**Kick-off: twin-motor fixed-wing mapping drone**

State survey and land-registry offices want their own aircraft for parcel, flood and road mapping. They buy by tender and score price together with field repair. We plan 1,500 a year.

What they need:

- Payload of 0.4 kg: their standard mirrorless camera, looking straight down. Its body is 110 × 63 × 36 mm, its lens 63 mm across and 22 mm long, and its base has a 1/4-20 tripod socket.
- 0.9 h in the air on one charge, mapping at about 15 m/s. Their chargers are for 14.8 V packs.
- Take-off mass below 4 kg, the limit of the crews' permits. Span up to 2.0 m.
- One person launches it by hand, so it must stall at 12 m/s or less.
- It lands on grass and stubble. Camera and propellers should survive normal landings.
- It takes 4 g at full load.
- For an estate car, no piece may exceed 1,400 × 700 × 450 mm when taken down. A crew rigs it in ten minutes with one key.
- The crew can stop both motors at the aircraft even if the autopilot hangs.
- A short in one motor's supply must leave the other motor and the controls working.
- The motors' electronics, and whatever wears at landing, are changed without cutting or gluing.
- It works in strong sun, dust and wet grass, from 0 to 40 °C, but not in rain.

Factory cost should stay under 900 euros, with battery and without camera.

We are a model-aircraft maker. Our largest machine takes pieces up to 1,400 mm long, and assembly may take six bench hours per aircraft.

## Design

## What endurance and a hand launch ask for

I budget 3.6 kg, of which the battery is 1.3 kg. Places below are in mm: x from the centre plane, y aft of the nose, z up from the belly.

- **Stall:** with 0.46 m² of wing and a maximum lift coefficient of 1.1, √(2 × 35.3 / (1.225 × 0.46 × 1.1)) = 10.7 m/s.
- **Energy:** an estimated 190 W at cruise × 0.9 h = 171 Wh. The pack holds 14.8 V × 15.6 Ah = 231 Wh.
- **Wing load:** 3.6 × 9.81 × 4 = 141 N at 4 g. Each outer panel carries 49 N of it, taken at x = 560.

## Where wing, camera and propellers go

| Choice | Taken | Rejected, and why |
|---|---|---|
| Layout | Body, wing and tail | Flying wing: at 2.0 m span the same area gives a 230 chord, about 28 thick at 12 %. Camera and lens are 58 deep, so it needs a body anyway, and a short one leaves little room to balance the pack |
| Wing height | High, thrust lines at z = 161 | Low wing: a thrust line less than 127 above the ground puts the 254 propellers into it |
| Landing | On the belly | Wheels: mass, drag, and something for stubble to catch |
| Wing split | Centre section and two panels | One piece: 1,810 long. Two halves: the joint carries 49 × 0.56 = 27 N m instead of 13, and the motor leads part at every rigging |
| Airframe | Moulded bead foam | Hand-laid glass shells: laminating would use up the six hours and the cost aim |

With the wings level, the blades clear the ground by 161 − 127 = 34 mm.

## Carrying 4 g through a wing that comes apart

Foam gives the shape and carbon tubes carry the bending. The main joiner is 12 × 10 and 990 long. The rear one, 8 × 7 and 790 long, lies 95 behind it and stops the panels from twisting. Both slide in bonded sleeves with 0.1 of clearance.

- At the joint the main joiner is alone: 49 × 0.27 = 13.2 N m over 87.8 mm³ gives 151 MPa.
- At the wing screws joiner and sleeve share 49 × 0.52 = 25.5 N m. With 877 mm⁴ together, that gives 190 MPa. Pultruded carbon stands about 600.

A plywood tongue from the centre section enters each panel, and one nylon M4 screw pins it from below. Only an aileron plug parts there.

Four nylon M4 screws hold the wing. The lift acts near the front pair, which takes 141 × 122 / 139 = 124 N, or 62 N a screw. They pull on plywood seat plates, and four hangers tie these to the equipment deck, so the fuselage doesn't hang on foam alone.

## Keeping 1.3 kg of battery in place

The pack lies on a plywood floor between a bulkhead and the front former, under two straps. A 30 mm foam block ahead of it sets the balance. The nose ahead of the bulkhead is solid. In a 40 g stop the pack pushes with 510 N on 93 cm² of plywood, or about 0.06 MPa on the foam ahead of it, which crushes at roughly 0.15. The thinner tip crushes first. The block is pressed harder, with 510 N on 64 × 78, or 0.10 MPa; a foam grade that stands this must still be chosen.

## A door that is also the skid

The camera sits on a moulded cradle that closes the belly bay and lands on the ground. It stands about 2 mm proud at the keel, starts with a ramp 22 long and 7 high, and squeezes a foam gasket from 3 to 2. Two nylon screws free it with the camera. When it is worn, the crew changes it.

## Thrust and control forces

An 800 rpm/V motor gives 0.0119 N m per ampere, so 32 A gives 0.38 N m. Each 10 × 6 inch propeller should pull 16 N; together that is 0.9 of the weight. Each motor stands on an aluminium cross mount screwed to a 4 mm plywood firewall.

For the hinges I take a 25 m/s dive (383 Pa) at full throw, with hinge-moment coefficients of 0.2, and 0.25 for the rudder:

| Surface | Needed, N m | Servo, lasting | Servo, stalled |
|---|---|---|---|
| Aileron, 425 × 62 | 0.13 | 0.18 | 0.53 |
| Elevator, both halves | 0.07 | 0.14 | 0.41 |
| Rudder | 0.07 | 0.14 | 0.42 |

A stalled servo pushes with 0.3 / 0.013 = 23 N. A bare 1.6 wire 190 long buckles at about 17 N, so the elevator's rod gets a carbon sleeve. The 92 mm rods need none.

## How the main families are made

| Pieces | Material | Process | What it asks of the shape |
|---|---|---|---|
| Fuselage, wing, tail, hatch | Bead foam, 30 g/l | Steam moulded | Pockets open to the parting; 2° of draft in bays and troughs; 12 mm hull walls |
| Frame, ribs, trays, firewalls | Birch plywood, 3 and 4 mm | Laser cut | Flat plates with tenons; no tools to pay for |
| Camera cradle | ASA | Injection moulded | 2 mm walls, 1° of draft, 0.6° on the ear |
| Belly skin, receiver cover | ASA | Vacuum formed | One pull direction |
| Control horns | PA6 | Injection moulded | Parted on the blade |
| Cross mounts, horn plates | Aluminium 6061 | Laser cut, drilled | Flat |
| Propeller adapters, washers | Aluminium 7075, 6061 | Turned | Round |
| Hinge tapes, servo covers | PET, ABS | Die cut | Flat sheet |
| Pushrods | Stainless wire | Bent, threaded | Z-bend at one end |

At 1,500 a year the foam moulds pay. ASA faces the ground and the sun because it weathers better than ABS.

Motors, 40 A speed controllers, 17 g servos, autopilot, radios, battery, propellers and carbon tubes are bought.

## Power, stop button and hoses

The pack's 80 A fuse feeds a power board. From there each controller has its own 50 A fuse, at 64 % load with 32 A. Two separate 5 V supplies feed servos and avionics.

A latching button behind the wing breaks both throttle leads. The controllers then shut down and the servos stay live. The battery plug is the only full isolation.

Hoses run from a pitot tube in the nose and a static port on each side to the airspeed sensor. Servo leads lie in moulded troughs.

## Building and servicing it

1. Glue up the plywood frame with its board, and lay it into one fuselage half with tail leads and hoses.
2. Test the hoses, then close the hull. Add skin, gasket, electronics and camera.
3. Lay motors, controllers and leads into the open lower wing shell. Test, then glue on the upper shell.
4. Screw on the tail and centre section, slide on the panels, load the battery, and fit the propellers last.

A controller hangs in an open pocket under the wing by two releasable ties and comes out downward with its plugs. Radios and autopilot come out once the centre section is off.

## Check against the brief

| Target | Verdict |
|---|---|
| 0.4 kg camera, looking down | Met: at 4 g, 15.7 N acts 35 beside its bracket; 0.55 N m over 39 mm³ gives about 14 MPa, and ASA yields at roughly 40. Clear view into the corners to be tested |
| 0.9 h at 15 m/s | To be tested; 171 of 231 Wh |
| 14.8 V | Met: four cells in series × 3.7 V |
| Below 4 kg | 3.6 kg estimated; to be weighed |
| Span 2.0 m | Met: 1.81 m |
| Stall 12 m/s | To be tested; 10.7 estimated |
| Field landings | Not met for the propellers: tipped onto the cradle's edge, the aircraft strikes a blade at about 9° of bank, just before the wing tip touches. Before release they need blades that fold back once the motors are stopped for landing; their room, thrust and cost are still open. The rest is to be tested |
| 4 g | Tubes at 190 MPa; glued joints, and the foam under the wing's screws, to be tested |
| 1,400 × 700 × 450 | Met: 1,230 × 618 × 377 with the joiners drawn out and the propellers parked upright |
| Ten minutes, one key | One 3 mm key does it; time to be tested |
| Motor stop | Provided in the wiring; to be tested |
| Short in one supply | To be tested with the chosen fuses |
| Service without glue | Met for the controllers, and for the cradle if spares come with glass and pads bonded in. Not met for the belly skin, which is glued on, and on which the aircraft already rests, behind the cradle or ahead of it, when it is tipped back or forward by about 1°: before release, the stretch that touches the ground must become a separate piece held by screws, which adds some mass. How far it reaches along the keel, how thick it must be and what its screws grip in the foam are still open. Its wear is to be tested |
| Sun, dust, wet grass, 0 to 40 °C | To be tested |
| 1,400 mm machine | Met: longest piece 1,230 |
| Six hours | To be tested |
| 900 euros | Not costed; served by moulded foam, laser-cut plywood and bought drives. Parts, bench time and each aircraft's share of the moulds must be added up before release |

Two more points stay open. The motors are open for cooling and so not sealed: if dust or wet grass harms them on test, they need shielded bearings or a screen. And one servo works both elevators, so its failure takes away pitch control: the buyer must be asked whether each half needs its own.

The model doesn't yet have the two changes needed before release: it still has propeller blades that don't fold, and a belly skin without the separate screwed-on piece.

design.py (build123d, millimetres) builds the pieces and their assembly, and ends with product, the parts list, where each made piece names the folder of its shop programs. Part 1 of 4:

FILE: design.py
"""Twin-motor fixed-wing mapping drone. The origin lies under the nose; x points to the left wing tip, y aft, z up."""

import math
from bisect import bisect
from functools import cache

from build123d import *


GLUE = 0.1  # bond line
EPO_DENSITY, DRAFT = 0.03, 2  # the airframe's bead foam, g/cm3: wings and tail are solid, the hull is thick-walled
PLY, CUT_PLAY = 3, 0.3  # birch plywood, face grain along each piece; room in a laser-cut seat
SEAT_PLAY, SEAT_LEAD, FORMER_LEAD = 0.3, 0.6, 1.2  # a side: round a former, at the mouth of a plate's seat in the foam, and of a former's

# Fuselage rows: station, half width, keel, crown, half width of the lower hull, its shoulder, chine, fullness of the crown
LENGTH = 1230
HULL = [
    (0, 4, 85, 92, 2.4, 85.6, 88, 0.8),
    (8, 16, 79, 101, 9, 81, 88, 0.8),
    (30, 33, 71, 119, 19, 73, 87, 0.8),
    (52, 42, 59, 132, 25, 65, 86, 0.8),
    (70, 48, 37, 139, 31, 60, 86, 0.8),
    (105, 57, 19, 146, 42, 56, 85, 0.85),
    (150, 62, 7, 150, 48, 53, 84, 0.9),
    (200, 64, 3, 172, 51, 51, 84, 0.85),
    (250, 65, 2.3, 189, 52, 50, 84, 0.85),
    (320, 65, 2.3, 195, 52, 48, 84, 0.88),
    (450, 65, 2.3, 195, 52, 48, 84, 0.92),
    (620, 63, 2.3, 179, 50, 48, 82, 0.95),
    (740, 57, 6, 167, 45, 48, 82, 0.9),
    (860, 48, 17, 155, 37, 48, 82, 0.85),
    (980, 39, 30, 141, 29, 50, 80, 0.85),
    (1090, 31, 44, 120, 22, 56, 80, 0.85),
    (1190, 20, 60, 102, 13, 65, 80, 0.8),
    (1222, 10, 70, 92, 6, 72, 80, 0.8),
    (LENGTH, 3, 77, 83, 1.8, 77.6, 80, 0.8),
]

# Wing
SPAN = 1810
JOINT_X = 290
JOINT_STEP = (302, 530)  # behind this station the centre section reaches further out
NOSE_SEAM_X, NOSE_SEAM_Y, SEAM_W, SEAM_DEEP = 323, 326, 1.2, 0.5
PANEL_END = 862  # the round tip starts here
WING_Z = 151  # flat underside
SPAR_Z = 161  # leading edge, spars, thrust lines and the split of the centre section
ROOT_NOSE, ROOT_TAIL, ROOT_THICK = 312, 591, 34
TIP_NOSE, TIP_TAIL, TIP_THICK = 322, 541, 25
EDGE = 3  # trailing edges
AILERON_CHORD, AILERON_THICK = 62, 14
AILERON_X = (431, 856)
TAPE_LAND = 14  # flat ahead of each hinge line

# Nacelles and propellers
NACELLE_X = 236
NACELLE = [(247, 29), (250, 34), (263, 40), (290, 44), (325, 44), (370, 37), (420, 24), (462, 11), (476, 5)]  # station, radius
MOUTH_R, SCALLOP_D = 26, 14  # a scallop in the mouth at each of the mount's screws
PROP_Y, PROP_D, PROP_PITCH = 217, 254, 152
HUB_D, HUB_T = 20, 10
BLADE = [(6, 17, 8), (18, 16, 7), (32, 19, 5), (50, 24, 3.8), (70, 25, 3.2), (90, 23, 2.7), (108, 19, 2.3), (119, 15, 2), (125, 10, 1.8), (PROP_D / 2, 4, 1.5)]  # radius, chord, thickness
PROP_LEAN = 3.5

# Tail
TAIL_Z = 93
TAIL_SPAN = 580
TAIL_NOSE, TAIL_TIP_NOSE = 987, 1052
TAIL_THICK, TAIL_TIP_THICK = 15, 12
ELEVATOR_Y, ELEVATOR_CHORD, TAIL_HINGE_THICK = 1135, 43, 9
FIN_FOOT, FIN_TOP = 108, 376
RUDDER_Y, RUDDER_CHORD, RUDDER_LEAN = 1131, 54, 2.5
FIN_CHORD, FIN_TIP_CHORD = 204, 62  # ahead of the hinge line
FIN_THICK, FIN_TIP_THICK = 25, 12
FIN_ROUND = 30
FIN_BASE_Y = (965, 1128)
TAIL_SEAT_Z = (85, 101)  # under and over the tailplane's centre
TAIL_SEAT_Y = (985, 1150)
STRAKE = [(870, 130), (870, 158), (900, 168), (1000, 177), (1000, 130)]
STRAKE_T = 8
ELEVATOR_X = 31
RUDDER_GAP = 5
STIFFENER = (6, 5)  # carbon tube
TAILPLANE_ROD, FIN_ROD = 440, 200
ELEVATOR_JOINER, ELEVATOR_JOINER_AT = (3.2, 0.35, 305), (ELEVATOR_Y + 7.6, 91.1)  # square tube: side, wall, length
TAILPLANE_ROD_AT, FIN_ROD_AT = (1085, TAIL_Z + 1.5), (0, -42, 100)
TAIL_SCREWS_Y, TAIL_LEAD_Y = (1050, 1105), 1022
TAIL_PLATE, TAIL_PLATE_Y, TAIL_PLATE_Z = (26, 108), 1062, 76
LEAD_HOLE, ACCESS_HOLE, SPACER_D = 10, 10, 8

# Hatch, belly skin and covers
HATCH_Y, HATCH_Z, HATCH_LEAN, HATCH_HALF, HATCH_GAP = (150, 290), 131, 16, 41, 0.4
HATCH_SEAM_Z = 137
FINGER_HALF, FINGER_Y = 52, (195, 250)  # notches beside the battery
MAGNET_D, MAGNET_T, MAGNET_AT = 8, 3, (56, 272)
TONGUE, TONGUE_REACH = (44, 24), 10
STRAP, STRAP_T, STRAP_END = [(258, 107), (279, 107), (285, 146), (276, 160), (262, 160), (255, 150)], 1.8, (4, 114)  # its folded end: thickness, top
SKIN_T, SKIN_Z, SKIN_TILT = 0.25, 83, 0.7  # the skin's edge falls from the nose in one plane
SKIN_Y = (4, LENGTH - 16)
GPS_COVER_Y, GPS_COVER_Z, GPS_COVER_T = (730, 788), 140, 1.5
STRIP_EDGE, STRIP_X, STRIP_T = [(57, 300), (60.5, 350), (61.5, 450), (57, 600)], 78, 0.3

# Inside the fuselage
HULL_WALL, HATCH_WALL = 12, 8
BULKHEAD_Y, BULKHEAD = 149, [(36, 18), (41, 30), (41, 58), (52, 74), (52, 108), (44, 121)]  # the nose ahead of it is solid
BATTERY, BATTERY_BLOCK = (64, 132, 78), (64, 30, 97)  # 24 cells of 18650, 3 by 2 by 4; the block ahead of them sets the balance
BATTERY_Y = BULKHEAD_Y + PLY + BATTERY_BLOCK[1] + BATTERY[1] / 2
FORMERS_Y = (BATTERY_Y + BATTERY[1] / 2, 600)
FORMER = [(36, 11), (43, 20), (43, 52), (55, 70), (55, 122), (48, 140)]
LOW_WINDOW, LOW_WINDOW_Z, HIGH_WINDOW_Z = (42, 42), 57, 113  # in the formers
DECK_Z, DECK_HALF, TAB_X, TAB_W = 84, 55, 25, 20
FLOOR_Z, FLOOR_HALF, FLOOR_TENON, FLOOR_WINDOW, FLOOR_WINDOWS_Y = 24, 39, 30, (46, 32), (BATTERY_Y - 62, BATTERY_Y)
STRAPS_Y, STRAP_W = (BATTERY_Y - 30, BATTERY_Y + 30), 20
RIM_Z, ROOF_Z = HATCH_Z - 10, 139  # under the hatch's rim, and under the wing's saddle
MAIN_BAY = [(BULKHEAD_Y, FLOOR_Z + 1), (540, FLOOR_Z + 1), (540, 0), (714, 0), (714, 200), (527, 200), (527, ROOF_Z), (FORMERS_Y[0], ROOF_Z), (FORMERS_Y[0], RIM_Z), (BULKHEAD_Y, RIM_Z)]
REAR_BAY = [(726, 0), (909, 0), (909, 124), (726, 124)]
PEGS, PEG_D = [(24, 102, 14), (328, 168, 14), (810, 143, 14), (935, 128, 14), (1208, 81, 6)], 8  # station, height, length
TROUGH_Z, TROUGH_HALF, RISER_Y, GPS_LEAD_Z = (62, 71), 6, (925, 947), 143
BOOM, BOOM_Y, BOOM_Z = (8, 7), (712, 1041), 52
PITOT_D, PITOT_Z, PITOT_L, PITOT_SEAT = 3, 88, 30, 20
HOSE_D, HOSE_WAY, HOSE_TURN = 4, 6, (43, 133)  # the pitot hose steps aside ahead of the bulkhead
STATIC_AT, STATIC_FLANGE, STATIC_L, STATIC_HOLE = (59.6, 680, 96), (8, 1), 10, 5  # a flush port on each side; its hose passes the hole
SENSOR, SENSOR_AT, NIPPLES, NIPPLE_L, TEE_ARM = (22, 22, 10), (-26, 362), 8, 6, 11
SADDLE_Y, SADDLE_HALF, SEAT_PLATE, SEAT_Z = (350, 515), 48, (112, 26), 140
SADDLE_SOCKET, SADDLE_PLUG_L, SADDLE_REACH = (10, 9, 16), 10, 8  # for both throttle leads
WING_SCREW_X = 40
HANGER_Z, HANGER_WINDOW, TENON_W = (77, WING_Z), (14, 39), 16
SEATS_Y = (SADDLE_Y[0] + SEAT_PLATE[1] / 2, SADDLE_Y[1] - SEAT_PLATE[1] / 2)
SOCKET, SOCKET_Z, SOCKET_FLANGE, SOCKET_SCREW_X = (21, 11), 120, (42, 16, 4), 16  # XT90 panel socket
XT60 = (8, 16, 16)
CAMERA, CAMERA_X, CAMERA_Y, CAMERA_Z, LENS_D, LENS_H = (63, 110, 36), -4, 432, 36, 63, 22
CAMERA_BASE, CAMERA_PAD, CAMERA_PADS_Y = 32.5, (60, 20, 35), 44.5  # from the lens's axis to the base; each pad is squeezed by 1
CRADLE, CRADLE_R, CRADLE_WALL, CRADLE_PLAY = (84, 176, 12), 6, 2, 0.5  # the cradle is the door of the camera bay and the landing skid
CRADLE_RAMP, CRADLE_RIB, CRADLE_RIBS_Y = (22, 7), (1.4, 8), (-56, -33, 33, 56)  # length and rise; thickness and height
CRADLE_SCREWS_Y, CRADLE_BOSS, CRADLE_SEAT = (-68, 76), (12.6, 8.6), 2.5  # uneven, so that it fits ramp first only; boss: outside, counterbore
GLASS_D, GLASS_T, GLASS_Z, PORT_D, PORT_MOUTH = 50, 2, 3.5, 44, 58
EAR, EAR_RIB, EAR_DRAFT = (4.2, 26, 67), (7.6, 2.6), 0.6  # thickness and width at the foot, height; a rib's depth and thickness
BUSH_FLANGE, BUSH_D, BUSH_T = 14, 10, 1.5  # a rubber bush in each side of the ear; flange and neck are equally thick
EAR_X = CAMERA_X + CAMERA_BASE + 2 * BUSH_T
TRIPOD_D, TRIPOD_HOLE, TRIPOD_Z, TRIPOD_L = 6.35, 6.6, CAMERA_Z + 20, 10  # 1/4-20 UNC tripod socket
BAY = (CRADLE[0] + 2 * CRADLE_PLAY, CRADLE[1] + 2 * CRADLE_PLAY)
GASKET_W, GASKET_T, GASKET_SQUEEZE = 4, 3, 1
BAY_FRAME, BAY_WINDOW, BAY_WINDOW_Y, BAY_FRAME_Z = (92, 188), (77, 122), 3, CRADLE[2] + GASKET_T - GASKET_SQUEEZE
BOARD, BOARD_HOLES, BOARD_Y, BOARD_T, BOARD_LIFT = (92, 68), (84, 60), 411, 1.6, 6
BATTERY_PADS_Y, BATTERY_PAD_HOLE, CONTROLLER_PLUG, CONTROLLER_PINS, CONTROLLER_PIN_HOLE = (-10, 4), 4.4, (33, -10), 7.2, 4.5  # on the board; XT60
SIGNAL_PLUG, SERVO_RAIL_PLUG, BOARD_R, BOARD_HOLE = (40.5, 16), (-41, 15), 3, 3.2  # on the board
PAD, PAD_R = (46, 76), 5
RAIL_Y, FRONT_PORTS_Y, REAR_PORTS_Y = -34, -20, -10  # on the autopilot
AUTOPILOT, AUTOPILOT_Y, PAD_T = (50, 82, 16), 489, 4
GPS, GPS_Y, GPS_Z = (38, 38, 12), 759, 137
RECEIVER, TELEMETRY, RADIOS_X, RADIOS_Y = (14, 46, 26), (12, 50, 26), 37, 473
RECEIVER_ANTENNA, TELEMETRY_ANTENNA, ANTENNAS_X = (6, 46, 0.8), (12, 70, 0.8), (-36, 28)
BUTTON_AT = (59, 640, 112)
DECK_WINDOWS = [(0, 335, 92, 20), (16, 361, 56, 22), (0, BOARD_Y, 74, 60), (0, BOARD_Y, 94, 44), (0, AUTOPILOT_Y, 34, 66), (-36, 517, 14, 26), (36, 517, 14, 26), (0, 563, 92, 54)]
DECK_TOP, BATTERY_Z = DECK_Z + PLY, FLOOR_Z + PLY
BOARD_Z = DECK_TOP + BOARD_LIFT

# Inside the wing: carbon tubes as (outside, bore)
MAIN_Y, REAR_Y = 385, 480
MAIN_TUBE, MAIN_SLEEVE, REAR_TUBE, REAR_SLEEVE = (12, 10), (13, 12.1), (8, 7), (9, 8.1)
OUTER_SPAR = (12, 11)
MAIN_JOINER, REAR_JOINER, END_ROOM = 990, 790, 5  # room beyond each end of both joiners
MAIN_SLEEVE_END, REAR_SLEEVE_END, OUTER_SPAR_X = 580, REAR_JOINER // 2 + END_ROOM, (MAIN_JOINER // 2 + END_ROOM, 840)
RIB_IN, RIB_OUT = JOINT_X - PLY, JOINT_X + PLY
SPAR_COVER = [(JOINT_X, 373), (846, 373), (846, 397), (518, 397), (518, 442), (411, 442), (411, 492), (JOINT_X, 492)]
RIB_WINDOWS = [(350, 44, 19), (456, 28, 17), (507, 34, 7)]  # station, length, height
RETAINER_X, RETAINER_Y, RETAINER_RECESS, RETAINER_L = 300, 411, 10, 10
WING_TONGUE, WING_TONGUE_HEAD, TONGUE_PLAY, TONGUE_EYE = (22, 14), (10, 22), 0.6, 5.2  # length and width; room in the panel's rib
LOCK_PLATE, LOCK_PLATE_Z = (18, 20), 156
WING_LEAD_Y, SERVO_LEAD_Y, WING_PLUG_L, PLUG_ROOM = 432, 426, 10, 13
LEAD_BAY, LEAD_BAY_TOP, PLUG_BAY, PLUG_BAY_Z = ((317, 392), (402, 436)), 167, 37, 155.5  # the leads and plugs in each panel
PLUG_AT, PLUG_SLOT, SERVO_PLUG = (341, 408), (26, 5), (21, 5, 9)
WELL, WELL_Y, WING_LEAD_WAY = (80, 66), 438, 8
BOLT_PLATE = (2 * WING_SCREW_X + 20, 20)
ESC, ESC_AT = (68, 26, SPAR_Z - WING_Z), (138, 341)
ESC_GAP, AIR_OUTLET = 2, 8  # air all round each speed controller, and a slot behind it
ESC_TRAY, ESC_TRAY_WINDOW, TIE, TIE_SLOT, TIES = (56, 46), (30, 34), (3.6, 1.2), (4.6, 2.5), 42
ESC_HOLE_X = (STRIP_X + 1, ESC_AT[0] + ESC[0] / 2 + ESC_GAP)
ESC_HOLE_Y = (ESC_AT[1] - ESC[1] / 2 - ESC_GAP, ESC_AT[1] + ESC[1] / 2 + AIR_OUTLET)
ESC_TRAY_Y = sum(ESC_HOLE_Y) / 2
POWER_WAY_X, POWER_WAY_Y, WAY_TOP, WAY_ROOF = (ESC_HOLE_X[0], 105), (404, WING_LEAD_Y), 176, 7  # the troughs of the centre section, and the least foam over them
DUCT, DUCT_Z, NACELLE_BORE, NACELLE_BORE_END = 22, (156, 168), 54, 360  # phase leads and cooling air
BULLET, PHASE_PLUGS_AT, PHASE_PITCH = (5, 24), (178, 159), 6  # a bullet plug in its socket
SUPPLY_PLUGS_X, THROTTLE_PLUG_X, PLUGS_Y = (83, 90), 98.5, 347
CLIMB, CLIMB_Y, CLIMB_Z = 18, (330, 378), 156  # these plugs lie where their leads climb over the main sleeve
VENT_MARK, VENT_MARK_D = (178, 472), 22
COWL_END = 305

# Motors and their mounts
FIREWALL_Y, FIREWALL_T, FIREWALL_AF = 282, 4, 66
MOUNT_T, MOUNT_R, MOUNT_ARM = 2.5, 21, 10
MOTOR_D, MOTOR_L, MOTOR_BASE, SHAFT_D, SHAFT_OUT = 35, 36, 6, 4, 15
MOTOR_HOLES = [(9.5, 0), (-9.5, 0), (0, 12.5), (0, -12.5)]  # M3, 19 by 25 pattern
COUNTERSINK_D = 6.72  # ISO 10642 M3
BEARINGS_Z = (0.6, 25)
ADAPTER_D, FLANGE_D, FLANGE_T, STUD_D, STUD_L, STUD_THREAD = 10, 21, 2.5, 6, 24.5, 12
ADAPTER_BORE, ADAPTER_SCREWS_R, ADAPTER_HOLE = 15.5, 8, 2.8  # three M2.5 into the motor's bell
ADAPTER_CHAMFER, STUD_CHAMFER, BORE_CHAMFER, ADAPTER_DRILL = 0.4, 0.7, 0.3, (3.8, 16.2)
WASHER_D, WASHER_T, WASHER_BORE, WASHER_CHAMFER, HUB_BORE = 17, 2.5, 6.2, 1.2, 6.1
MOTOR_Y = FIREWALL_Y - MOUNT_T
ADAPTER_L = MOTOR_Y - MOTOR_L - PROP_Y - HUB_T / 2 - WASHER_T

# Hinges and linkages
HINGE_GAP, HINGE_BEVEL, END_GAP = 1.5, 15, 1.5
TAPE_W, TAPE_T, TAPE_R, TAPE_NOTCH = 24, 0.075, 2, (2 * ELEVATOR_X + 8, 2)
AILERON_TAPE, ELEVATOR_TAPE, RUDDER_TAPE = 410, 544, 220
SERVO, SERVO_AXIS, SERVO_EARS, SERVO_TOP = (28.5, 13, 26), 7, 40, 4
SERVO_DROP, ARM_R, ARM_T, ARM_ASIDE = 5.5, 13, 1.5, 3.5
HORN_HOLE, HORN_T, HORN_TANG = (1, -9), 1.6, (12, 20, 3)
HORN_PAD, HORN_PAD_Y = (12, 26, 1.6), 18
HORN_PLATE, HORN_SCREWS, HORN_SCREW_Y, HORN_SCREW_HOLE = (12, 12, 2), 7, 19, 2.2  # the surface is clamped between pad and plate
AILERON_HORN_SCREW, TAIL_HORN_SCREW = 12, 8
ROD_D, ROD_BEND, ROD_LEG, ROD_TAIL, ROD_THREAD = 1.6, 2.4, 7, 5, 10  # drawn wire, with an M1.6 cut on its end
ROD_SLEEVE, ROD_SLEEVE_Y = (3, 1.7), (8, 158)  # keeps the long rod from buckling
ARM_HOLE, PIN_HOLE = 1.85, 1.8  # the Z-bend needs 1.79 to pass the arm
PIN_D, CLIP_T, CLIP_Y, CLIP_MOUTH = 1.6, 0.8, (-17, -13), 3.7
CLEVIS_L, CLEVIS_W, CLEVIS_D, CLEVIS_ROD = 20, 5, 4.5, 14  # the rod ends this far from the pin
SHORT_LINK, LONG_LINK = 92, 190
AILERON_HORN_X, ELEVATOR_HORN_X, RUDDER_HORN_Z = 563, -51.5, 78
SERVO_COVER, SERVO_COVER_AT, SERVO_COVER_T = (52, 50), (-13, 9), 0.5
SERVO_COVER_R, ARM_SLOT, ARM_SLOT_X, ARM_SLOT_R = 3, (7, 26), 1 - ARM_ASIDE, 1.5

# Holes for screws and blind nuts; blind nuts as (flange, barrel)
CLEAR = {3: 3.4, 4: 4.5}
WASHERS = {3: ((7, 3.2), 0.5), 4: ((9, 4.3), 0.8)}  # ISO 7089
BLIND_NUT = {3: (9, 4.2), 4: (12, 5.5)}

SIDES = (1, -1)  # left, right
UP = (Align.CENTER, Align.CENTER, Align.MIN)
DOWN = (Align.CENTER, Align.CENTER, Align.MAX)
ALONG_X, ALONG_Y = (0, 90, 0), (90, 0, 0)
FAR = 1500


def curve(points):
    """A cubic B-spline on these control points."""
    return Edge.make_bspline(points, [0] * 3 + list(range(len(points) - 2)) + [len(points) - 3] * 3, 3)


def between(a, b, t):
    return a + (b - a) * t


def row_at(keys, rows, key):
    """The row at key, on curves that pass through the given rows and never overshoot them."""
    k = min(max(bisect(keys, key) - 1, 0), len(keys) - 2)

    def slope(i, column):
        p, q = ((rows[j + 1][column] - rows[j][column]) / (keys[j + 1] - keys[j]) for j in (max(i - 1, 0), min(i, len(keys) - 2)))
        return 2 * p * q / (p + q) if p * q > 0 else 0

    h = keys[k + 1] - keys[k]
    t = (key - keys[k]) / h
    return [(1 + 2 * t) * (1 - t) ** 2 * rows[k][c] + t * t * (3 - 2 * t) * rows[k + 1][c] + h * t * (1 - t) * ((1 - t) * slope(k, c) - t * slope(k + 1, c)) for c in range(len(rows[0]))]


def hull_row(y):
    turn = lambda station: math.acos(max(-1, 1 - 2 * station / LENGTH))
    return row_at([turn(r[0]) for r in HULL], [r[1:] for r in HULL], turn(y))


def hull_points(y, wall=0):
    """Control points of the left half of the fuselage's section, from keel to crown; with wall, of the room inside."""
    row = hull_row(y)
    if wall:
        inward = [way * wall * math.hypot(1, (b - a) / 20) for way, a, b in zip((-1, 1, -1, -1, 1, 0, 0), hull_row(y - 10), hull_row(y + 10))]
        row = [size + step for size, step in zip(row, inward)]
        row[4] = max(hull_row(y)[4] + wall / 2, row[1] + 2)
    half, keel, crown, hull, shoulder, chine, full = row
    deep, flare, high = shoulder - keel, chine - shoulder, crown - chine
    return [Vector(x, y, z) for x, z in (
        (0, keel), (0.45 * hull, keel + 0.015 * deep), (0.8 * hull, keel + 0.03 * deep), (0.96 * hull, keel + 0.12 * deep),
        (0.98 * hull, keel + 0.5 * deep), (hull, keel + 0.9 * deep), (between(hull, half, 0.15), shoulder + 0.1 * flare),
        (between(hull, half, 0.9), shoulder + 0.35 * flare), (half, chine), (half, chine + 0.35 * high),
        (between(1, full, 0.2) * half, chine + 0.7 * high), (0.85 * full * half, crown - 0.06 * high), (0.3 * half, crown - 0.005 * high), (0, crown))]


def hull_line(y, grow=0, wall=0):
    """The same points, moved out square to the surface by grow."""
    points = hull_points(y, wall)
    if not grow:
        return points
    ways = [(points[min(k + 1, len(points) - 1)] - points[max(k - 1, 0)]).normalized() for k in range(len(points))]
    outs = [Vector(w.Z if p.X else 0, 0, -w.X) for p, w in zip(points, ways)]
    return [p + out * grow * min(math.hypot(1, (b - a).dot(out) / 2), 2) for p, out, a, b in zip(points, outs, hull_points(y - 1), hull_points(y + 1))]


def hull_point(y, z, grow=0):
    """Where the left side passes this height."""
    half = curve(hull_line(y, grow)).geom_adaptor()
    return Vector(half.Value(height_on(half, z)))


def height_on(half, z):
    low, high = 0, half.LastParameter()
    while high - low > 1e-6:
        low, high = ((low + high) / 2, high) if half.Value((low + high) / 2).Z() < z else (low, (low + high) / 2)
    return low


def stations(start, end):
    """Where the fuselage is cut for a loft that covers start to end; the cuts lie closer at nose and tail."""
    cuts = [LENGTH * (1 - math.cos(math.pi * k / 56)) / 2 for k in range(57)]
    return cuts[max(bisect(cuts, start) - 1, 0):bisect(cuts, end) + 1]


def mirrored(points):
    return [Vector(-p.X, p.Y, p.Z) for p in points[::-1]]


@cache
def hull(start=0, end=LENGTH, grow=0, wall=0, whole=True):
    """The fuselage's outer body, or its left half; with wall, the room inside."""
    lines = [hull_line(y, grow, wall) for y in stations(start, end)]
    if wall and not whole:  # the room runs on past the centre plane
        lines = [[p[0] - (4, 0, 0), *p[1:-1], p[-1] - (4, 0, 0)] for p in lines]
    body = Solid.make_loft([Wire([curve(p), curve(mirrored(p)) if whole else Edge.make_line(p[-1], p[0])]) for p in lines])
    if whole:
        return body
    back, *others = body.faces().sort_by(Axis.X)
    return Solid(Shell([Face(back.outer_wire()), *others])).fix()


@cache
def hull_layer(start, end, thick):
    """A layer on the left half of the fuselage, over its glue line."""
    lines = [(hull_line(y, GLUE + thick), hull_line(y, GLUE)) for y in stations(start, end)]
    return Solid.make_loft([Wire([curve(p), Edge.make_line(p[-1], q[-1]), curve(q[::-1]), Edge.make_line(q[0], p[0])]) for p, q in lines])


def foil(place, nose, tail, flap, upper, lower, middle, shrink=1):
    """A closed aerofoil. upper and lower: heights at the trailing edge, the hinge line and the crest; middle: the line
    that it thins toward at a tip; place: turns a point along the chord and across it into one in space."""
    land = tail - flap - TAPE_LAND

    def side(edge, hinge, crest):
        start, lip = between(edge, hinge, (flap + TAPE_LAND) / flap), middle(nose)
        if crest == edge:
            return [(tail, edge), (nose + 45, edge), (nose + 28, edge), (nose + 10, edge + 1), (nose, between(lip, edge, 0.55))]
        along = lambda f: between(nose, land, f)
        return [(tail, edge), (land, start), (along(0.8), start + (hinge - edge) / flap * 0.2 * (land - nose)), (along(0.45), between(lip, crest, 1.12)), (along(0.14), between(lip, crest, 0.88)), (nose, between(lip, crest, 0.25))]

    def thinned(u, v):
        off = v - middle(u)
        return place(u, v - math.copysign(max(abs(off) - EDGE / 2, 0), off) * (1 - shrink))

    top, bottom = ([thinned(*p) for p in side(*heights)] for heights in (upper, lower))
    front = curve(top[1:] + [place(nose, middle(nose))] + bottom[:0:-1])
    return Wire([Edge.make_line(top[0], top[1]), front, Edge.make_line(bottom[1], bottom[0]), Edge.make_line(bottom[0], top[0])])


def tip_steps():
    """Along a round tip: how far out, and how far drawn in, both from 0 to 1."""
    last = math.radians(72)
    return [(math.sin(last * k / 14) / math.sin(last), (1 - math.cos(last * k / 14)) / (1 - math.cos(last))) for k in range(15)]


def wing_middle(y):
    """Height of the wing's widest line: level along the leading edge, falling round the tip to the trailing edge."""
    return between(SPAR_Z, WING_Z + EDGE / 2, min(max((y - TIP_NOSE) / (TIP_TAIL - TIP_NOSE), 0), 1))


def wing_section(x, nose=ROOT_NOSE, tail=ROOT_TAIL, thick=ROOT_THICK, shrink=1):
    return foil(lambda y, z: Vector(x, y, z), nose, tail, AILERON_CHORD, (WING_Z + EDGE, WING_Z + AILERON_THICK, WING_Z + thick), (WING_Z,) * 3, wing_middle, shrink)


@cache
def panel_body():
    """The left outer panel with its aileron and its round tip."""
    taper = Solid.make_loft([wing_section(JOINT_X + PLY), wing_section(PANEL_END, TIP_NOSE, TIP_TAIL, TIP_THICK)], ruled=True)
    tip = Solid.make_loft([wing_section(between(PANEL_END, SPAN / 2, out), TIP_NOSE + 52 * drawn, TIP_TAIL - 4 * out - 28 * drawn ** 2, TIP_THICK, 1 - 0.8 * drawn) for out, drawn in tip_steps()])
    return taper.fuse(tip)


def symmetric_foil(place, nose, tail, flap, thick, shrink=1):
    heights = (EDGE / 2, TAIL_HINGE_THICK / 2, thick / 2)
    return foil(place, nose, tail, flap, heights, [-h for h in heights], lambda u: 0, shrink)


@cache
def tailplane_body():
    """The left half of the tailplane with its elevator."""
    section = lambda x, nose, thick, shrink=1: symmetric_foil(lambda y, z: Vector(x, y, TAIL_Z + z), nose, ELEVATOR_Y + ELEVATOR_CHORD, ELEVATOR_CHORD, thick, shrink)
    end = TAIL_SPAN / 2 - 14
    taper = Solid.make_loft([section(0, TAIL_NOSE, TAIL_THICK), section(end, TAIL_TIP_NOSE, TAIL_TIP_THICK)], ruled=True)
    return taper.fuse(Solid.make_loft([section(end + 14 * out, TAIL_TIP_NOSE + 3 * out + 22 * drawn, TAIL_TIP_THICK, 1 - 0.8 * drawn) for out, drawn in tip_steps()]))


FIN_PLACE = Pos(0, RUDDER_Y, FIN_FOOT) * Rot(-RUDDER_LEAN, 0, 0)  # z runs up the hinge line


@cache
def fin_body():
    """The fin with its rudder."""
    section = lambda z, nose, tail, thick, shrink=1: symmetric_foil(lambda y, x: Vector(x, y, z), nose, tail, tail, thick, shrink)
    end = FIN_TOP - FIN_FOOT - FIN_ROUND
    taper = Solid.make_loft([section(0, -FIN_CHORD, RUDDER_CHORD, FIN_THICK), section(end, -FIN_TIP_CHORD, RUDDER_CHORD, FIN_TIP_THICK)], ruled=True)
    tip = Solid.make_loft([section(end + FIN_ROUND * out, -FIN_TIP_CHORD + 16 * out + 12 * drawn, RUDDER_CHORD - FIN_ROUND * drawn, FIN_TIP_THICK, 1 - 0.8 * drawn) for out, drawn in tip_steps()])
    return FIN_PLACE * taper.fuse(tip)


@cache
def nacelle_body(angle=360):
    """A nacelle about the y axis with its mouth, or the upper half of one."""
    with BuildPart() as nacelle:
        with BuildSketch(Plane((0, 0, 0), x_dir=(0, 1, 0), z_dir=(0, 0, 1)) if angle < 360 else Plane.YZ):
            with BuildLine():
                lip = ThreePointArc((NACELLE[0][0] + 3, MOUTH_R), (NACELLE[0][0] + 0.9, MOUTH_R + 0.9), NACELLE[0])
                Spline(NACELLE, tangents=((0, 1), (1, -0.5)), tangent_scalars=(0.8, 1))
                Polyline(NACELLE[-1], (NACELLE[-1][0], 0), (FIREWALL_Y, 0), (FIREWALL_Y, MOUTH_R), lip @ 0)
            make_face()
        revolve(axis=Axis.Y, revolution_arc=angle)
        with BuildSketch(Plane.XZ.offset(-FIREWALL_Y)):
            with PolarLocations(MOUNT_R, 4, 45):
                Circle(SCALLOP_D / 2)
        extrude(amount=FIREWALL_Y - NACELLE[0][0] + 1, mode=Mode.SUBTRACT)
    return nacelle.part


def blade_section(radius, chord, thick):
    """A flat-backed section at this radius, set to the pitch; the blade runs along x and pulls toward +z."""
    angle = math.atan(PROP_PITCH / (2 * math.pi * radius)) * min(1, (radius / 40) ** 2)
    angle = min(angle, math.radians(27))
    spot = lambda u, v: Vector(radius, u * math.cos(angle) - v * math.sin(angle), u * math.sin(angle) + v * math.cos(angle))
    half, low, land = chord / 2, -thick / 2, between(0.8, thick, max(0, 1 - radius / 40))
    back = [spot(half, low + land), spot(half, low), spot(-half, low), spot(-half, low + land)]
    face = curve([back[-1], spot(-0.4 * half, low + between(land, thick, 0.8)), spot(0.4 * half, low + between(land, thick, 1.25)), spot(0.9 * half, low + between(land, thick, 0.6)), back[0]])
    return Wire([*(Edge.make_line(a, b) for a, b in zip(back, back[1:])), face])


def block(x, y, z, mode=Mode.ADD):
    """A box between these limits, in the part that is being built."""
    with Locations((x[0], y[0], z[0])):
        Box(x[1] - x[0], y[1] - y[0], z[1] - z[0], align=Align.MIN, mode=mode)


def about(centre, size):
    return centre - size / 2, centre + size / 2


def prism(outline, x, radius=0):
    """An outline in y and z, drawn along x."""
    with BuildPart() as drawn:
        with BuildSketch(Plane.YZ.offset(x[0])) as side_view:
            Polygon(*outline, align=None)
            if radius:
                fillet(side_view.vertices(), radius)
        extrude(amount=x[1] - x[0], dir=(1, 0, 0))
    return drawn.part


def side_pocket(outline, depth, radius=4):
    """An outline in y and z, sunk from the centre plane toward the left with draft."""
    with BuildPart() as pocket:
        with BuildSketch(Plane.YZ.offset(-2)) as side_view:
            Polygon(*outline, align=None)
            fillet(side_view.vertices(), radius)
        extrude(amount=depth + 2, taper=DRAFT)
    return pocket.part


def trough(x, y, z):
    """A pocket between these limits with round corners and draft; it is open at z[0]."""
    with BuildPart() as pocket:
        with BuildSketch(Plane.XY.offset(z[0])):
            with Locations((sum(x) / 2, sum(y) / 2)):
                RectangleRounded(x[1] - x[0], y[1] - y[0], 3)
        extrude(amount=z[1] - z[0], taper=DRAFT)
    return pocket.part


def oblong(y, z):
    return [(y[0], z[0]), (y[1], z[0]), (y[1], z[1]), (y[0], z[1])]


def bore_x(diameter, x, y, z, mode=Mode.ADD):
    with Locations((sum(x) / 2, y, z)):
        Cylinder(diameter / 2, abs(x[1] - x[0]), rotation=ALONG_X, mode=mode)


def bore_y(diameter, x, y, z, mode=Mode.ADD):
    with Locations((x, sum(y) / 2, z)):
        Cylinder(diameter / 2, y[1] - y[0], rotation=ALONG_Y, mode=mode)


def bore_z(diameter, x, y, z, mode=Mode.ADD):
    with Locations((x, y, z[0])):
        Cylinder(diameter / 2, z[1] - z[0], align=UP, mode=mode)


def grid(pitch, y=0):
    return [(a * pitch[0] / 2, y + b * pitch[1] / 2) for b in (-1, 1) for a in SIDES]


def other_side(piece):
    with BuildPart() as twin:
        add(mirror(piece, Plane.YZ, mode=Mode.PRIVATE))
    return twin.part


def hollowed(body, *cuts):
    with BuildPart() as shell:
        add(body)
        for cut in cuts:
            add(cut, mode=Mode.SUBTRACT)
    return shell.part


# Control runs


class Run:
    """A servo, pushrod and horn that work one control surface. In its frame x lies along the hinge line, y points aft and z to the
    taped side; the servo's case lies toward -hand from the rod, with its long end toward lie."""

    def __init__(self, place, thick, slope, rise, link, hand, lie, screw=TAIL_HORN_SCREW):
        self.place, self.hand, self.lie = place, hand, lie
        self.tape = place * Rot(-slope, 0, 0)
        horn = Pos(0, 0, -thick) * Rot(rise, 0, 0)
        pin = (horn * Pos(0, *HORN_HOLE)).position
        rod_angle = math.asin((pin.Z + SERVO_DROP + ARM_R) / link)
        self.servo_y = pin.Y - link * math.cos(rod_angle)
        axis = (-hand * ARM_ASIDE, self.servo_y, -SERVO_DROP)
        self.horn = place * horn
        self.plate = self.horn * Pos(0, HORN_SCREW_Y, screw - HORN_PAD[2] - HORN_PLATE[2])
        self.case = place * Plane(axis, x_dir=(0, lie, 0), z_dir=(hand, 0, 0)).location
        self.arm = place * Plane(axis, x_dir=(0, 0, -1), z_dir=(hand, 0, 0)).location
        self.rod = place * Pos(0, self.servo_y, -SERVO_DROP - ARM_R) * Rot(math.degrees(rod_angle), 0, 0) * Rot(0, 90 - 90 * hand, 0)
        self.clevis = self.rod * Pos(0, link, 0)

    def point(self, x, y, z):
        return tuple((self.place * Pos(x, y, z)).position)

    def way(self, x, y, z):
        return tuple(Vector(self.point(x, y, z)) - self.place.position)


def hinge_y(x):
    """The aileron's hinge line."""
    return between(ROOT_TAIL, TIP_TAIL, (x - RIB_OUT) / (PANEL_END - RIB_OUT)) - AILERON_CHORD


SWEEP = math.atan((ROOT_TAIL - TIP_TAIL) / (PANEL_END - RIB_OUT))
AILERON_SLOPE = math.degrees(math.atan((AILERON_THICK - EDGE) / AILERON_CHORD / math.cos(SWEEP)))
ELEVATOR_SLOPE, RUDDER_SLOPE = (math.degrees(math.atan((TAIL_HINGE_THICK - EDGE) / 2 / chord)) for chord in (ELEVATOR_CHORD, RUDDER_CHORD))
LEFT_AILERON, RIGHT_AILERON = (
    Run(Pos(s * AILERON_HORN_X, hinge_y(AILERON_HORN_X), WING_Z + AILERON_THICK) * Rot(0, 0, -s * math.degrees(SWEEP)), AILERON_THICK, AILERON_SLOPE, 0, SHORT_LINK, s, 1, AILERON_HORN_SCREW) for s in SIDES)
ELEVATOR = Run(Pos(ELEVATOR_HORN_X, ELEVATOR_Y, TAIL_Z + TAIL_HINGE_THICK / 2), TAIL_HINGE_THICK, ELEVATOR_SLOPE, ELEVATOR_SLOPE, LONG_LINK, -1, -1)
RUDDER = Run(FIN_PLACE * Plane((-TAIL_HINGE_THICK / 2, 0, RUDDER_HORN_Z), x_dir=(0, 0, 1), z_dir=(-1, 0, 0)).location, TAIL_HINGE_THICK, RUDDER_SLOPE, RUDDER_SLOPE, SHORT_LINK, 1, -1)
RUNS = {"left aileron": LEFT_AILERON, "right aileron": RIGHT_AILERON, "elevator": ELEVATOR, "rudder": RUDDER}


def behind_hinge(run, side):
    """All that lies behind the bevel of the fixed part (side -1) or of the control surface (side 1)."""
    edge, depth = side * HINGE_GAP / 2, 40
    lean = side * math.tan(math.radians(HINGE_BEVEL))
    return run.place * prism([(edge - 2 * lean, 2), (edge + depth * lean, -depth), (150, -depth), (150, depth), (edge - 2 * lean, depth)], (-400, 400))


def servo_pocket(run):
    """Room for a servo that is laid in from the horn's side, with its ears, its arm and its lead."""
    length, width, height = SERVO
    top = (-30, width / 2 - SERVO_DROP)
    along = lambda a, b: sorted(run.servo_y + run.lie * v for v in (a, b))
    middle = length / 2 - SERVO_AXIS
    face = -ARM_ASIDE - SERVO_TOP
    with BuildPart() as pocket:
        block((face - height, face), along(*about(middle, length)), top)
        block((face - 8, face - 4), along(*about(middle, SERVO_EARS + 1)), top)
        block((face, -ARM_ASIDE + 3.5), along(-13, 13), (top[0], top[1] - 2))
        block((face - height - 8, face - height), along(-4, 24), top)
    return run.place * pocket.part


def horn_pocket(run):
    """The seat of the horn's plate, in the taped side."""
    with BuildPart() as pocket:
        Box(HORN_PLATE[0] + 2 * GLUE, HORN_PLATE[1] + 2 * GLUE, 10, align=UP)
    return run.plate * pocket.part


def horn_slot(run):
    with BuildPart() as slot:
        block(about(0, HORN_T), HORN_TANG[:2], (-5, HORN_TANG[2]))
        for side in SIDES:
            bore_z(2.4, side * HORN_SCREWS / 2, HORN_SCREW_Y, (-5, 15))
    return run.horn * slot.part + horn_pocket(run)


# Fuselage


def hatch_cut(gap=0):
    lean = math.tan(math.radians(HATCH_LEAN)) * 80
    return prism([(HATCH_Y[0] + gap, HATCH_Z), (HATCH_Y[1] - gap, HATCH_Z), (HATCH_Y[1] + lean - gap, HATCH_Z + 80), (HATCH_Y[0] + gap, HATCH_Z + 80)], (-100, 100))


@cache
def fuselage_body():
    """The left half from outside, with the seats of hatch, wing and tail."""
    with BuildPart() as body:
        add(hull(whole=False))
        add(hatch_cut(), mode=Mode.SUBTRACT)
        block((-100, 100), SADDLE_Y, (WING_Z, 250), Mode.SUBTRACT)
        block((-100, 100), TAIL_SEAT_Y, (TAIL_SEAT_Z[0], 250), Mode.SUBTRACT)
        block((-100, 100), (FIN_BASE_Y[0], TAIL_SEAT_Y[0]), (TAIL_SEAT_Z[1], 250), Mode.SUBTRACT)
    return body.part


@cache
def fuselage_bays():
    """The two bays of the left half; both are open to the centre plane. Nose and tail are solid."""
    with BuildPart() as bays:
        for outline in (MAIN_BAY, REAR_BAY):
            add(side_pocket(outline, DECK_HALF + 3))
        add(hull(BULKHEAD_Y - 1, REAR_BAY[1][0] + 1, wall=HULL_WALL, whole=False), mode=Mode.INTERSECT)
    return bays.part


def plate_seat(mouth, reach, y, z):
    """A plate slides in along x: its seat narrows from a lead-in at the mouth to a bond line at the end."""
    with BuildPart() as seat:
        for x, play in ((-10, SEAT_LEAD), (mouth, SEAT_LEAD), (reach, GLUE)):
            with BuildSketch(Plane.YZ.offset(x)):
                with Locations((sum(y) / 2, z + PLY / 2)):
                    Rectangle(y[1] - y[0] + 2 * play, PLY + 2 * play)
        loft(ruled=True)
    return seat.part


def former_seat(y, half=FORMER):
    """A groove with room for glue and for the foam's shrinkage, flared where the former enters it."""
    with BuildPart() as seat:
        with BuildSketch(Plane(former_place(y)).offset(-SEAT_PLAY)):
            add(former_outline(half))
        extrude(amount=PLY + 2 * SEAT_PLAY)
        with BuildSketch(Plane.XY.offset(half[0][1])):
            Polygon((-10, y - FORMER_LEAD), (0, y - FORMER_LEAD), (8, y), (8, y + PLY), (0, y + PLY + FORMER_LEAD), (-10, y + PLY + FORMER_LEAD), align=None)
        extrude(amount=half[-1][1] - half[0][1])
    return seat.part


def bay_opening():
    with BuildPart() as opening:
        with BuildSketch(Plane.XY.offset(BAY_FRAME_Z)):
            with Locations((0, CAMERA_Y)):
                RectangleRounded(*BAY, CRADLE_R + CRADLE_PLAY)
        extrude(amount=-BAY_FRAME_Z - 5)
    return opening.part


@cache
def fuselage_slots():
    """Openings, slots and grooves of the left half."""
    with BuildPart() as room:
        block((-10, HATCH_HALF), (HATCH_Y[0], FORMERS_Y[0]), (RIM_Z - 6, HATCH_Z))
        block((-10, FINGER_HALF), FINGER_Y, (RIM_Z - 6, HATCH_Z))
        block((-10, TONGUE[0] / 2 + 1), (HATCH_Y[0] - TONGUE_REACH - 2, HATCH_Y[0]), (RIM_Z, HATCH_Z))
        block((-10, MAGNET_AT[0] + MAGNET_D / 2), about(MAGNET_AT[1], MAGNET_D), (HATCH_Z - MAGNET_T, HATCH_Z))
        block((-10, SADDLE_HALF), SADDLE_Y, (ROOF_Z - 6, WING_Z))
        # slots for the plywood, and the straps' way under the floor
        add(plate_seat(0, FLOOR_HALF, (BULKHEAD_Y + PLY, FORMERS_Y[0]), FLOOR_Z))
        for y in STRAPS_Y:
            block((-10, BATTERY[0] / 2 + 4), about(y, STRAP_W + 4), (FLOOR_Z - 3, FLOOR_Z + 1))
        add(plate_seat(DECK_HALF - 6, DECK_HALF, (FORMERS_Y[0] + PLY, FORMERS_Y[1]), DECK_Z))
        add(former_seat(BULKHEAD_Y, BULKHEAD))
        for y in FORMERS_Y:
            add(former_seat(y))
        for y in SEATS_Y:
            block((-10, SADDLE_HALF + PLY), about(y, SEAT_PLATE[1] + 2 * SEAT_LEAD), (HANGER_Z[0], WING_Z))
            add(plate_seat(SADDLE_HALF + PLY, SEAT_PLATE[0] / 2, about(y, TENON_W), SEAT_Z))
        add(plate_seat(0, TAIL_PLATE[0] / 2, about(TAIL_PLATE_Y, TAIL_PLATE[1]), TAIL_PLATE_Z))
        # camera bay: the door's rebate, the frame's seat, the camera's well and room for the nuts
        add(bay_opening())
        add(plate_seat(0, BAY_FRAME[0] / 2, about(CAMERA_Y, BAY_FRAME[1]), BAY_FRAME_Z))
        block((-10, BAY_WINDOW[0] / 2), about(CAMERA_Y + BAY_WINDOW_Y, BAY_WINDOW[1]), (BAY_FRAME_Z + 1, CAMERA_Z))
        block((-10, 7), (CAMERA_Y + CRADLE_SCREWS_Y[0] - 7, CAMERA_Y + CRADLE_SCREWS_Y[1] + 7), (BAY_FRAME_Z + 1, CAMERA_Z))
        # the satellite receiver and its lead
        block((-10, GPS[0] / 2 + 2), about(GPS_Y, GPS[1] + 6), (GPS_Z, 175))
        bore_y(HOSE_WAY, 0, (MAIN_BAY[3][0] - 4, GPS_Y), GPS_LEAD_Z)
        # pitot tube, its hose, and the boom
        bore_y(PITOT_D + GLUE, 0, (-2, PITOT_L), PITOT_Z)
        bore_y(HOSE_WAY, 0, (PITOT_SEAT, HOSE_TURN[1]), PITOT_Z)
        add(side_pocket(oblong((HOSE_TURN[1] - 17, BULKHEAD_Y + PLY), about(PITOT_Z, HOSE_WAY + 4)), HOSE_TURN[0] + 4, 3))
        bore_y(BOOM[0] + GLUE, 0, (BOOM_Y[0] - SEAT_LEAD, BOOM_Y[1] + SEAT_LEAD), BOOM_Z)
        # the way of the tail leads, and the wells of the tail screws
        add(side_pocket(oblong((MAIN_BAY[3][0] - 6, TAIL_LEAD_Y + LEAD_HOLE / 2), TROUGH_Z), TROUGH_HALF, 2))
        add(side_pocket(oblong(RISER_Y, (TROUGH_Z[0] + 2, 99)), TROUGH_HALF + 1, 2))
        bore_z(LEAD_HOLE, 0, TAIL_LEAD_Y, (TROUGH_Z[0] + 2, TAIL_SEAT_Z[0]))
        for y in TAIL_SCREWS_Y:
            bore_z(ACCESS_HOLE, 0, y, (hull_row(y)[1] - 1.5, TAIL_PLATE_Z))
            bore_z(SPACER_D, 0, y, (TAIL_PLATE_Z, TAIL_SEAT_Z[0]))
    return room.part


def pegs(play=0):
    with BuildPart() as row:
        for y, z, length in PEGS:
            with BuildSketch(Plane.YZ):
                with Locations((y, z)):
                    Circle(PEG_D / 2 + play)
            extrude(amount=-length - 5 * play, taper=3)
    return row.part


def static_seat():
    with BuildPart() as seat:
        bore_x(STATIC_HOLE, (STATIC_AT[0] - HULL_WALL - 3, 70), *STATIC_AT[1:])
        bore_x(STATIC_FLANGE[0] + 2 * GLUE, (STATIC_AT[0], 70), *STATIC_AT[1:])
    return seat.part


@cache
def fuselage_shell():
    return hollowed(fuselage_body(), fuselage_bays(), fuselage_slots(), static_seat())


def button_seat():
    with BuildPart() as seat:
        bore_x(8, (BUTTON_AT[0] - HULL_WALL - 3, 70), *BUTTON_AT[1:])
        bore_x(13, (BUTTON_AT[0], 70), *BUTTON_AT[1:])
    return seat.part


def elevator_servo_pocket():
    """The servo goes in along its output, from the right side."""
    length, width, height = SERVO
    with BuildPart() as pocket:
        block(about(length / 2 - SERVO_AXIS, length), about(0, width), (-SERVO_TOP - height, 10))
        block(about(length / 2 - SERVO_AXIS, SERVO_EARS + 1), about(0, width), (-SERVO_TOP - 7, 10))
        bore_z(LEAD_HOLE, 14, 0, (-SERVO_TOP - height - 14, 0))
    return ELEVATOR.case * pocket.part


def make_fuselage_left():
    with BuildPart() as half:
        add(fuselage_shell())
        add(button_seat(), mode=Mode.SUBTRACT)
        add(pegs())
    return half.part


def make_fuselage_right():
    return hollowed(other_side(fuselage_shell()), elevator_servo_pocket(), pegs(GLUE))


def hatch_room():
    with BuildPart() as room:
        add(trough((-70, 70), (HATCH_Y[0] + 16, MAGNET_AT[1] - MAGNET_D / 2 - HATCH_WALL), (HATCH_Z, 200)))
        add(hull(100, 350, wall=HATCH_WALL), mode=Mode.INTERSECT)
        for side in SIDES:
            bore_z(MAGNET_D, side * MAGNET_AT[0], MAGNET_AT[1], (HATCH_Z, HATCH_Z + MAGNET_T))
    return room.part

def hatch_body():
    with BuildPart() as seam:
        block((-100, 100), (HATCH_Y[0] + 8, HATCH_Y[1] + 10), about(HATCH_SEAM_Z, SEAM_W))
        with BuildSketch(Plane.XY.offset(HATCH_SEAM_Z)):
            with BuildLine():
                floor = [hull_point(y, HATCH_SEAM_Z, -SEAM_DEEP) for y in range(HATCH_Y[0], HATCH_Y[1] + 21, 10)]
                side = Spline([(p.X, p.Y) for p in floor])
                Polyline(side @ 1, (0, floor[-1].Y), (0, floor[0].Y), side @ 0)
            make_face()
            mirror(about=Plane.YZ)
        extrude(amount=SEAM_W, both=True, mode=Mode.SUBTRACT)
    with BuildPart() as body:
        add(hull(100, 350))
        add(seam.part, mode=Mode.SUBTRACT)
        add(hatch_cut(HATCH_GAP), mode=Mode.INTERSECT)
        with BuildSketch(Plane.XY.offset(HATCH_Z)):  # a lip that drops into the opening
            with Locations((0, HATCH_Y[1] - 3.3)):
                RectangleRounded(2 * HATCH_HALF - 1, 5, 2)
        extrude(amount=-5, taper=5)
    return body.part


def make_hatch():
    return hollowed(hatch_body(), hatch_room())


def skin_line(y, grow):
    """The section of the belly skin's inner or outer face, from its left edge round the keel to its right edge."""
    half, edge = curve(hull_line(y, grow)).geom_adaptor(), SKIN_Z - y * math.tan(math.radians(SKIN_TILT))
    end = height_on(half, edge)
    points = [Vector(half.Value(end * k / 28)) for k in range(29)]
    return Edge.make_spline(points[:0:-1] + mirrored(points)[::-1], parameters=range(57))


def make_belly_skin():
    lines = [(skin_line(y, GLUE + SKIN_T), skin_line(y, GLUE)) for y in stations(*SKIN_Y)]
    with BuildPart() as skin:
        add(Solid.make_loft([Wire([p, Edge.make_line(p @ 1, q @ 1), q, Edge.make_line(q @ 0, p @ 0)]) for p, q in lines]))
        add(bay_opening(), mode=Mode.SUBTRACT)
        for y in TAIL_SCREWS_Y:
            bore_z(ACCESS_HOLE, 0, y, (25, 60), Mode.SUBTRACT)
    return skin.part


def make_gps_cover():
    with BuildPart() as cover:
        add(hull_layer(GPS_COVER_Y[0] - 50, GPS_COVER_Y[1] + 50, GPS_COVER_T))
        block((-100, 100), GPS_COVER_Y, (GPS_COVER_Z, 200), Mode.INTERSECT)
        mirror(about=Plane.YZ)
    return cover.part


def make_hatch_strap():
    """The pull tab: it is stuck to the hatch, clings to the fuselage's side, and ends in a fold for the fingers."""
    with BuildPart() as over_fold:
        block((0, 100), (200, 350), (STRAP_END[1], 200))
        add(hull(200, 350, grow=GLUE + STRAP_T), mode=Mode.SUBTRACT)
    with BuildPart() as strap:
        add(hull_layer(200, 350, STRAP_END[0]))
        add(prism(STRAP, (20, 100), 5), mode=Mode.INTERSECT)
        add(over_fold.part, mode=Mode.SUBTRACT)
    return other_side(strap.part)


# Plywood frame and camera cradle


def former_place(y):
    return Plane.XZ.offset(-y - PLY).location


def former_outline(half=FORMER):
    return Polygon(*half, *((-x, z) for x, z in half[::-1]), align=None, mode=Mode.PRIVATE)


def former_frame():
    """What both formers have: the window under the deck, and the slots for its tabs."""
    with BuildPart() as former:
        with BuildSketch():
            add(former_outline())
        extrude(amount=PLY)
        with BuildSketch():
            with Locations((0, LOW_WINDOW_Z)):
                RectangleRounded(*LOW_WINDOW, 10)
            with Locations([(side * TAB_X, DECK_Z + PLY / 2) for side in SIDES]):
                Rectangle(TAB_W + CUT_PLAY, PLY + CUT_PLAY)
        extrude(amount=PLY, mode=Mode.SUBTRACT)
    return former.part


def make_front_former():
    """It is the battery's rear stop, and carries the battery's socket."""
    with BuildPart() as former:
        add(former_frame())
        with BuildSketch():
            with Locations([(side * 35, HIGH_WINDOW_Z) for side in SIDES]):  # the pitot hose passes here
                RectangleRounded(22, 40, 6)
            with Locations((0, FLOOR_Z + PLY / 2)):
                Rectangle(FLOOR_TENON + CUT_PLAY, PLY + CUT_PLAY)
            with Locations((0, SOCKET_Z)):
                Rectangle(SOCKET[0] + CUT_PLAY, SOCKET[1] + CUT_PLAY)
                with GridLocations(2 * SOCKET_SCREW_X, 0, 2, 1):
                    Circle(CLEAR[3] / 2)
        extrude(amount=PLY, mode=Mode.SUBTRACT)
    return former.part


def make_rear_former():
    with BuildPart() as former:
        add(former_frame())
        with BuildSketch():
            with Locations((0, HIGH_WINDOW_Z)):
                RectangleRounded(92, 40, 8)
        extrude(amount=PLY, mode=Mode.SUBTRACT)
    return former.part


def make_battery_bulkhead():
    """It covers the battery's whole front, and spreads a nose-in over the solid nose. The pitot hose passes beside the battery."""
    with BuildPart() as bulkhead:
        with BuildSketch():
            add(former_outline(BULKHEAD))
            with Locations((0, FLOOR_Z + PLY / 2)):
                Rectangle(FLOOR_TENON + CUT_PLAY, PLY + CUT_PLAY, mode=Mode.SUBTRACT)
            with Locations([(side * HOSE_TURN[0], PITOT_Z) for side in SIDES]):
                Circle(HOSE_WAY / 2, mode=Mode.SUBTRACT)
        extrude(amount=PLY)
    return bulkhead.part


def make_battery_floor():
    """Its tenons tie the bulkhead to the front former."""
    front, back = BULKHEAD_Y + PLY, FORMERS_Y[0]
    with BuildPart() as floor:
        with BuildSketch():
            with Locations((0, (front + back) / 2)):
                Rectangle(2 * FLOOR_HALF, back - front)
                Rectangle(FLOOR_TENON, back - front + 2 * PLY)
            with Locations([(side * (BATTERY[0] / 2 + 1), y) for side in SIDES for y in STRAPS_Y]):
                SlotOverall(STRAP_W + 4, 3, rotation=90, mode=Mode.SUBTRACT)
            with Locations([(0, y) for y in FLOOR_WINDOWS_Y]):
                RectangleRounded(*FLOOR_WINDOW, 6, mode=Mode.SUBTRACT)
        extrude(amount=PLY)
    return floor.part


def make_battery_block():
    """It fills the room between battery and bulkhead, and stands above the battery to be pulled out."""
    return plate(BATTERY_BLOCK[:2], thick=BATTERY_BLOCK[2])


def make_deck():
    length, middle = FORMERS_Y[1] - FORMERS_Y[0] - PLY, (sum(FORMERS_Y) + PLY) / 2
    with BuildPart() as deck:
        with BuildSketch():
            with Locations((0, middle)):
                Rectangle(2 * DECK_HALF, length)
                with GridLocations(2 * TAB_X, 0, 2, 1):
                    Rectangle(TAB_W, length + 2 * PLY)
            for x, y, *window in DECK_WINDOWS:
                with Locations((x, y)):
                    RectangleRounded(*window, 6, mode=Mode.SUBTRACT)
            with Locations([(side * DECK_HALF, y) for side in SIDES for y in SEATS_Y]):  # a tenon for each wing hanger
                Rectangle(2 * (DECK_HALF - SADDLE_HALF), SEAT_PLATE[1] + CUT_PLAY, mode=Mode.SUBTRACT)
            with Locations([(side * (DECK_HALF + SADDLE_HALF) / 2, y) for side in SIDES for y in SEATS_Y]):
                Rectangle(DECK_HALF - SADDLE_HALF, TENON_W)
            with Locations(grid(BOARD_HOLES, BOARD_Y)):
                Circle(BLIND_NUT[3][1] / 2, mode=Mode.SUBTRACT)
        extrude(amount=PLY)
    return deck.part


def plate(size, holes=(), radius=0, thick=PLY, windows=()):
    """A rectangular plate with round holes (x, y, diameter) and lightening windows (x, y, width, length)."""
    with BuildPart() as flat:
        with BuildSketch():
            RectangleRounded(*size, radius) if radius else Rectangle(*size)
            for x, y, diameter in holes:
                with Locations((x, y)):
                    Circle(diameter / 2, mode=Mode.SUBTRACT)
            for x, y, *window in windows:
                with Locations((x, y)):
                    RectangleRounded(*window, 4, mode=Mode.SUBTRACT)
        extrude(amount=thick)
    return flat.part


def make_wing_seat_plate():
    with BuildPart() as seat:
        with BuildSketch():
            Rectangle(2 * SADDLE_HALF, SEAT_PLATE[1])
            Rectangle(SEAT_PLATE[0], TENON_W)
            with GridLocations(2 * WING_SCREW_X, 0, 2, 1):
                Circle(BLIND_NUT[4][1] / 2, mode=Mode.SUBTRACT)
        extrude(amount=PLY)
    return seat.part


def make_wing_hanger():
    """Hangs the deck on a wing seat plate: the tenons of both pass through it. y is the height in the fuselage."""
    with BuildPart() as hanger:
        with BuildSketch():
            with Locations((0, sum(HANGER_Z) / 2)):
                Rectangle(SEAT_PLATE[1], HANGER_Z[1] - HANGER_Z[0])
            with Locations([(0, z + PLY / 2) for z in (DECK_Z, SEAT_Z)]):
                Rectangle(TENON_W + CUT_PLAY, PLY + CUT_PLAY, mode=Mode.SUBTRACT)
            with Locations((0, (DECK_TOP + SEAT_Z) / 2)):
                RectangleRounded(*HANGER_WINDOW, 6, mode=Mode.SUBTRACT)
        extrude(amount=PLY)
    return hanger.part


def make_bay_frame():
    return plate(BAY_FRAME, [(0, y, BLIND_NUT[4][1]) for y in CRADLE_SCREWS_Y], windows=[(0, BAY_WINDOW_Y, *BAY_WINDOW)])


def make_bay_gasket():
    with BuildPart() as gasket:
        with BuildSketch():
            RectangleRounded(*BAY, CRADLE_R + CRADLE_PLAY)
            offset(amount=-GASKET_W, mode=Mode.SUBTRACT)
        extrude(amount=GASKET_T)
    return gasket.part


def make_camera_pad():
    return plate(CAMERA_PAD[:2], thick=CAMERA_PAD[2])


def make_wing_bolt_plate():
    return plate(BOLT_PLATE, [(side * WING_SCREW_X, 0, CLEAR[4]) for side in SIDES], windows=[(0, 0, 2 * WING_SCREW_X - 22, 10)])


def tail_plate(lead_hole, screw_hole):
    return plate(TAIL_PLATE, [(0, TAIL_LEAD_Y - TAIL_PLATE_Y, lead_hole), *((0, y - TAIL_PLATE_Y, screw_hole) for y in TAIL_SCREWS_Y)],
                 windows=[(0, sum(TAIL_SCREWS_Y) / 2 - TAIL_PLATE_Y, 14, 35)])


def make_tail_seat_plate():
    return tail_plate(LEAD_HOLE + 2 * GLUE, CLEAR[4])


def make_fin_plate():
    return tail_plate(PLUG_ROOM, BLIND_NUT[4][1])


def make_hatch_tongue():
    return plate(TONGUE, radius=6)


def make_damping_pad():
    return plate(PAD, radius=PAD_R, thick=PAD_T)


def make_power_board():
    pins = [(x, y, CONTROLLER_PIN_HOLE) for x, y in grid((2 * CONTROLLER_PLUG[0], CONTROLLER_PINS), CONTROLLER_PLUG[1] + CONTROLLER_PINS / 2)]
    return plate(BOARD, [*((x, y, BOARD_HOLE) for x, y in grid(BOARD_HOLES)), *((0, y, BATTERY_PAD_HOLE) for y in BATTERY_PADS_Y), *pins], BOARD_R, BOARD_T)


def under_ramp(lift=0):
    """What lies under the ramp at the cradle's front."""
    run, rise = CRADLE_RAMP
    front = -CRADLE[1] / 2
    return prism([(front - 2 * run, 3 * rise + lift), (front - 2 * run, -5), (front + run, -5), (front + run, lift)], (-100, 100))
